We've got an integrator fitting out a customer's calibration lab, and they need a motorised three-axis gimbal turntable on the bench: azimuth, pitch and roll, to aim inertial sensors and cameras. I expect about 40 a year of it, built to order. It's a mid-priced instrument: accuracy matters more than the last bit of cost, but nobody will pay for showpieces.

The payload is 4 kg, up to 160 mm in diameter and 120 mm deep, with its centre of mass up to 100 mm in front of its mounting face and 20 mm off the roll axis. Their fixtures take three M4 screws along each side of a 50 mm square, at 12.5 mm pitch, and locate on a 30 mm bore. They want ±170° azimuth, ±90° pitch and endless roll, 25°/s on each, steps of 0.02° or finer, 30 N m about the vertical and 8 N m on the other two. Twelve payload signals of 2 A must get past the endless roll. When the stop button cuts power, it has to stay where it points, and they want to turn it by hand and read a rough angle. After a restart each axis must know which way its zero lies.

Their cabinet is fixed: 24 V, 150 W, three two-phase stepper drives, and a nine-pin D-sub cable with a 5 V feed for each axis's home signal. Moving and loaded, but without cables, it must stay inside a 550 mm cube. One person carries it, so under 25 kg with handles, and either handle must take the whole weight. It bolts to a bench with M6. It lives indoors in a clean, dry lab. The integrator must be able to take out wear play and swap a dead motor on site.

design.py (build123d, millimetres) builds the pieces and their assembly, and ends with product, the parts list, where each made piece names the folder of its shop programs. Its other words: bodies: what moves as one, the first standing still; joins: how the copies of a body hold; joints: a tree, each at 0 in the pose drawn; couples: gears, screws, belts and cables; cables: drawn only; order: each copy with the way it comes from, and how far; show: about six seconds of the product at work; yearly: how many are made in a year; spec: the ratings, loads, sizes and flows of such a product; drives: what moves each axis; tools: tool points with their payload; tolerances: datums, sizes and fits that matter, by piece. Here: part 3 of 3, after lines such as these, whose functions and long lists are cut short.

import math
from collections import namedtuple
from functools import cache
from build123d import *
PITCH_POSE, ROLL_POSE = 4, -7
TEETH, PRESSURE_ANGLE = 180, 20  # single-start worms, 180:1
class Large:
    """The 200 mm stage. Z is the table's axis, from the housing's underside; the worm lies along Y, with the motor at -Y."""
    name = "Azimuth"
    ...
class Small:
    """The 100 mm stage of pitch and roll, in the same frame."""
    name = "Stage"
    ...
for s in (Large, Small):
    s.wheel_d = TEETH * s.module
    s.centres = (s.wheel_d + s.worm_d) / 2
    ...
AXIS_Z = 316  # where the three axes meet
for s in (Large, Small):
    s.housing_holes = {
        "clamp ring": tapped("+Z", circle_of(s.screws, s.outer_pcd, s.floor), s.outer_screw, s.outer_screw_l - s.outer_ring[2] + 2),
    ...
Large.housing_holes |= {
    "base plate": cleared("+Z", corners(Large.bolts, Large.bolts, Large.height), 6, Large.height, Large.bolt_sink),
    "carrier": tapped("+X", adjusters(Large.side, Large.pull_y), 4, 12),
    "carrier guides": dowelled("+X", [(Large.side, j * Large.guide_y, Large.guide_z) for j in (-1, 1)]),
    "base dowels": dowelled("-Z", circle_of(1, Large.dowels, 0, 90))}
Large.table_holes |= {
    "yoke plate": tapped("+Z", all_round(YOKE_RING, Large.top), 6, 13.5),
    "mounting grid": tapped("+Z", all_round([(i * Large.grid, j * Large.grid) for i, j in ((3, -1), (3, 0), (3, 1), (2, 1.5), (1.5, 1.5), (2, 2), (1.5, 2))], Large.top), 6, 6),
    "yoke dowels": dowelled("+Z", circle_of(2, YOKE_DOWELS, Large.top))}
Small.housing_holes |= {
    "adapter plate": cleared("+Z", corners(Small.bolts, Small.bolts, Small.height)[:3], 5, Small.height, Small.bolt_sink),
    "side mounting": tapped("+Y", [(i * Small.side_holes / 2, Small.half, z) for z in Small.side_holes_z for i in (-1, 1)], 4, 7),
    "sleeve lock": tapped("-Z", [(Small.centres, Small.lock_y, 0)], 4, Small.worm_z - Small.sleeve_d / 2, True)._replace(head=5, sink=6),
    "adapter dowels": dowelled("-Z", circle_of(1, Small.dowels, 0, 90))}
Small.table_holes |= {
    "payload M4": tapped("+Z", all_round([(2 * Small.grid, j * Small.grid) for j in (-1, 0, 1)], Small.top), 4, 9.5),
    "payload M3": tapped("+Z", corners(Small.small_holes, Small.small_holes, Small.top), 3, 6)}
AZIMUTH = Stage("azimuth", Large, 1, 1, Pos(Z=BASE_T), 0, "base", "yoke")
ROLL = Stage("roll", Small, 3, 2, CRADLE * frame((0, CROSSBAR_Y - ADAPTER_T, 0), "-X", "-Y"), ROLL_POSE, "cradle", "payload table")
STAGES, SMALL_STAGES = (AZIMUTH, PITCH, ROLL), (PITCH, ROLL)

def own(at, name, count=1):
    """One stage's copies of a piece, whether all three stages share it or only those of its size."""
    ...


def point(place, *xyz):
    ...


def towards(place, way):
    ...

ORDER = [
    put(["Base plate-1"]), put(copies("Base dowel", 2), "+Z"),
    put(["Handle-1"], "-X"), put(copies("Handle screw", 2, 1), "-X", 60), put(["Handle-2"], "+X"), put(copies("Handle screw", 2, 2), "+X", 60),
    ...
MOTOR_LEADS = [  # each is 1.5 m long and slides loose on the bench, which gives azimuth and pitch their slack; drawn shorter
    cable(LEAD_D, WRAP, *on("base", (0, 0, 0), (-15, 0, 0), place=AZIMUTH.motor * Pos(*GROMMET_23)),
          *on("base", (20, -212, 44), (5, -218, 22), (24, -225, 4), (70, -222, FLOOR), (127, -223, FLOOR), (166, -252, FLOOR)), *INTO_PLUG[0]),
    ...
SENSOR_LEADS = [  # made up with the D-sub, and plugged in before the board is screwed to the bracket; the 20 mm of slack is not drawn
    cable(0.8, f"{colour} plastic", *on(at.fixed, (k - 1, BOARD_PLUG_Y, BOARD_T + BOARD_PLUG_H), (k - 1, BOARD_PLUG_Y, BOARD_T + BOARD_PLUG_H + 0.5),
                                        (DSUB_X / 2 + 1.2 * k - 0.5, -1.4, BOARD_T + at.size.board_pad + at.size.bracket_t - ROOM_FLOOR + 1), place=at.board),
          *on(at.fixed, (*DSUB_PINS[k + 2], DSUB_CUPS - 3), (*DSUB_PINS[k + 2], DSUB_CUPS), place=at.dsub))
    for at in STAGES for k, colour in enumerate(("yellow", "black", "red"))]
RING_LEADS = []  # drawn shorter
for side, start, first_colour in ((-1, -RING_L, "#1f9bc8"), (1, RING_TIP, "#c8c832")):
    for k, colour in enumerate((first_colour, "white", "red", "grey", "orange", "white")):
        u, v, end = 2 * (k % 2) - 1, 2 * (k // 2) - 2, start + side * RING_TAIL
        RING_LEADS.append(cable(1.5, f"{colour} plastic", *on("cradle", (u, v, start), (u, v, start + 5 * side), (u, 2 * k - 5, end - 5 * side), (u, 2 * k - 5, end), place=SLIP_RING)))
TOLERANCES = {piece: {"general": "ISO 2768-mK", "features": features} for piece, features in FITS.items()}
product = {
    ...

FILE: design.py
    "joints": [  # every stage can turn endlessly and has no stop; homing runs toward mid travel only from within half a turn of it, and the controller's limits hold from there
        {"name": "azimuth", "type": "hinge", "on": "base", "moves": "yoke", "at": point(AZIMUTH.place, 0, 0, Large.bearing_top), "axis": [0, 0, 1], "range": [-170, 170]},
        {"name": "pitch", "type": "hinge", "on": "yoke", "moves": "cradle", "at": [0, 0, AXIS_Z], "axis": [-1, 0, 0], "range": [-90 - PITCH_POSE, 90 - PITCH_POSE]},
        {"name": "roll", "type": "hinge", "on": "cradle", "moves": "payload table", "at": point(ROLL.place, 0, 0, Small.bearing_top), "axis": towards(ROLL.place, "+Z")},
        *[{"name": f"{at.axis} worm", "type": "hinge", "on": at.fixed, "moves": f"{at.axis} worm", "at": point(at.worm_line, 0, 0, 0), "axis": towards(at.worm_line, "+Z")} for at in STAGES]],
    "couples": [{"follows": f"{at.axis} worm", "drive": at.axis, "ratio": -TEETH, "between": own(at, "worm") + own(at, "worm wheel")} for at in STAGES],
    # Rated: 0.56 and 0.15 N m from the motors at 750 rpm, times 180, at 30 % efficiency. The worms lock themselves, so there are no brakes.
    # Peak: the same from 1.2 and 0.4 N m, at which the motors stall on the drivers' current.
    # Teeth and worm bearings are packed for life with polyglycol worm gear grease, NLGI 1: friction 0.09 at most gives 41 and 34 %.
    # Two teeth carry, on lines 7 and 4 mm long. Flank pressure is 145 and 200 MPa rated, 215 and 330 at a stall; the bronze bears 425.
    # A stall bends the roots to 60 and 115 MPa; the bronze yields at 150.
    "drives": [{"joint": at.axis, "by": own(at, "motor stator") + own(at, "motor rotor"), "rated": at.size.rated, "peak": at.size.peak, "speed": 25, "brake": False} for at in STAGES],
    "tools": [{"on": "Stage table-2", "at": point(ROLL.place, 0, 0, Small.top), "payload_kg": 4}],
    # Supply, drivers and stop button are in the controller's own box, which is left out.
    # 24 V, 6.5 A from its 150 W supply, through the latching stop button to three microstepping drivers:
    #   azimuth motor, 2.8 A a phase: driver 1, Lead plug-1, first motor lead
    #   pitch motor, 1.7 A a phase: driver 2, Lead plug-2, second motor lead
    #   roll motor, 1.7 A a phase: driver 3, Lead plug-3, third motor lead
    # 5 V, 30 mA from the controller: each stage's home sensor board, by D-sub pins 1 (5 V), 2 (0 V) and 3 (home input) and three sensor leads
    #   The input is low for the half turn on one side of home and high for the other, so it tells the way home at power-up; home is its edge.
    #   The controller's own DE-9 cables plug in there; those of pitch and roll hang through the azimuth bore and leave by the base's cable way.
    # Payload signals, 12 x 2 A: the slip ring on the back of the crossbar; the payload's leads turn its rotor.
    "cables": MOTOR_LEADS + SENSOR_LEADS + RING_LEADS,
    "order": ORDER,
    "tolerances": TOLERANCES,
    "show": [{"move": {"azimuth": -35, "pitch": -30, "roll": 35}, "seconds": 1.5}, {"move": {"azimuth": 45, "pitch": 62, "roll": 125}, "seconds": 3.7},
             {"move": {"azimuth": 20, "pitch": 35, "roll": 155}, "seconds": 1.3}],
    "spec": {"grams": 19900,
             "volts": 24, "watts": 150,
             "loads": [{"on": "Stage table-2", "newtons": 40}, {"on": "Handle-1", "newtons": 250, "way": [0, 0, 1]},  # the payload, and all the weight on one handle
                       *[{"joint": at.axis, "newton_metres": at.size.rated} for at in STAGES]]},
}
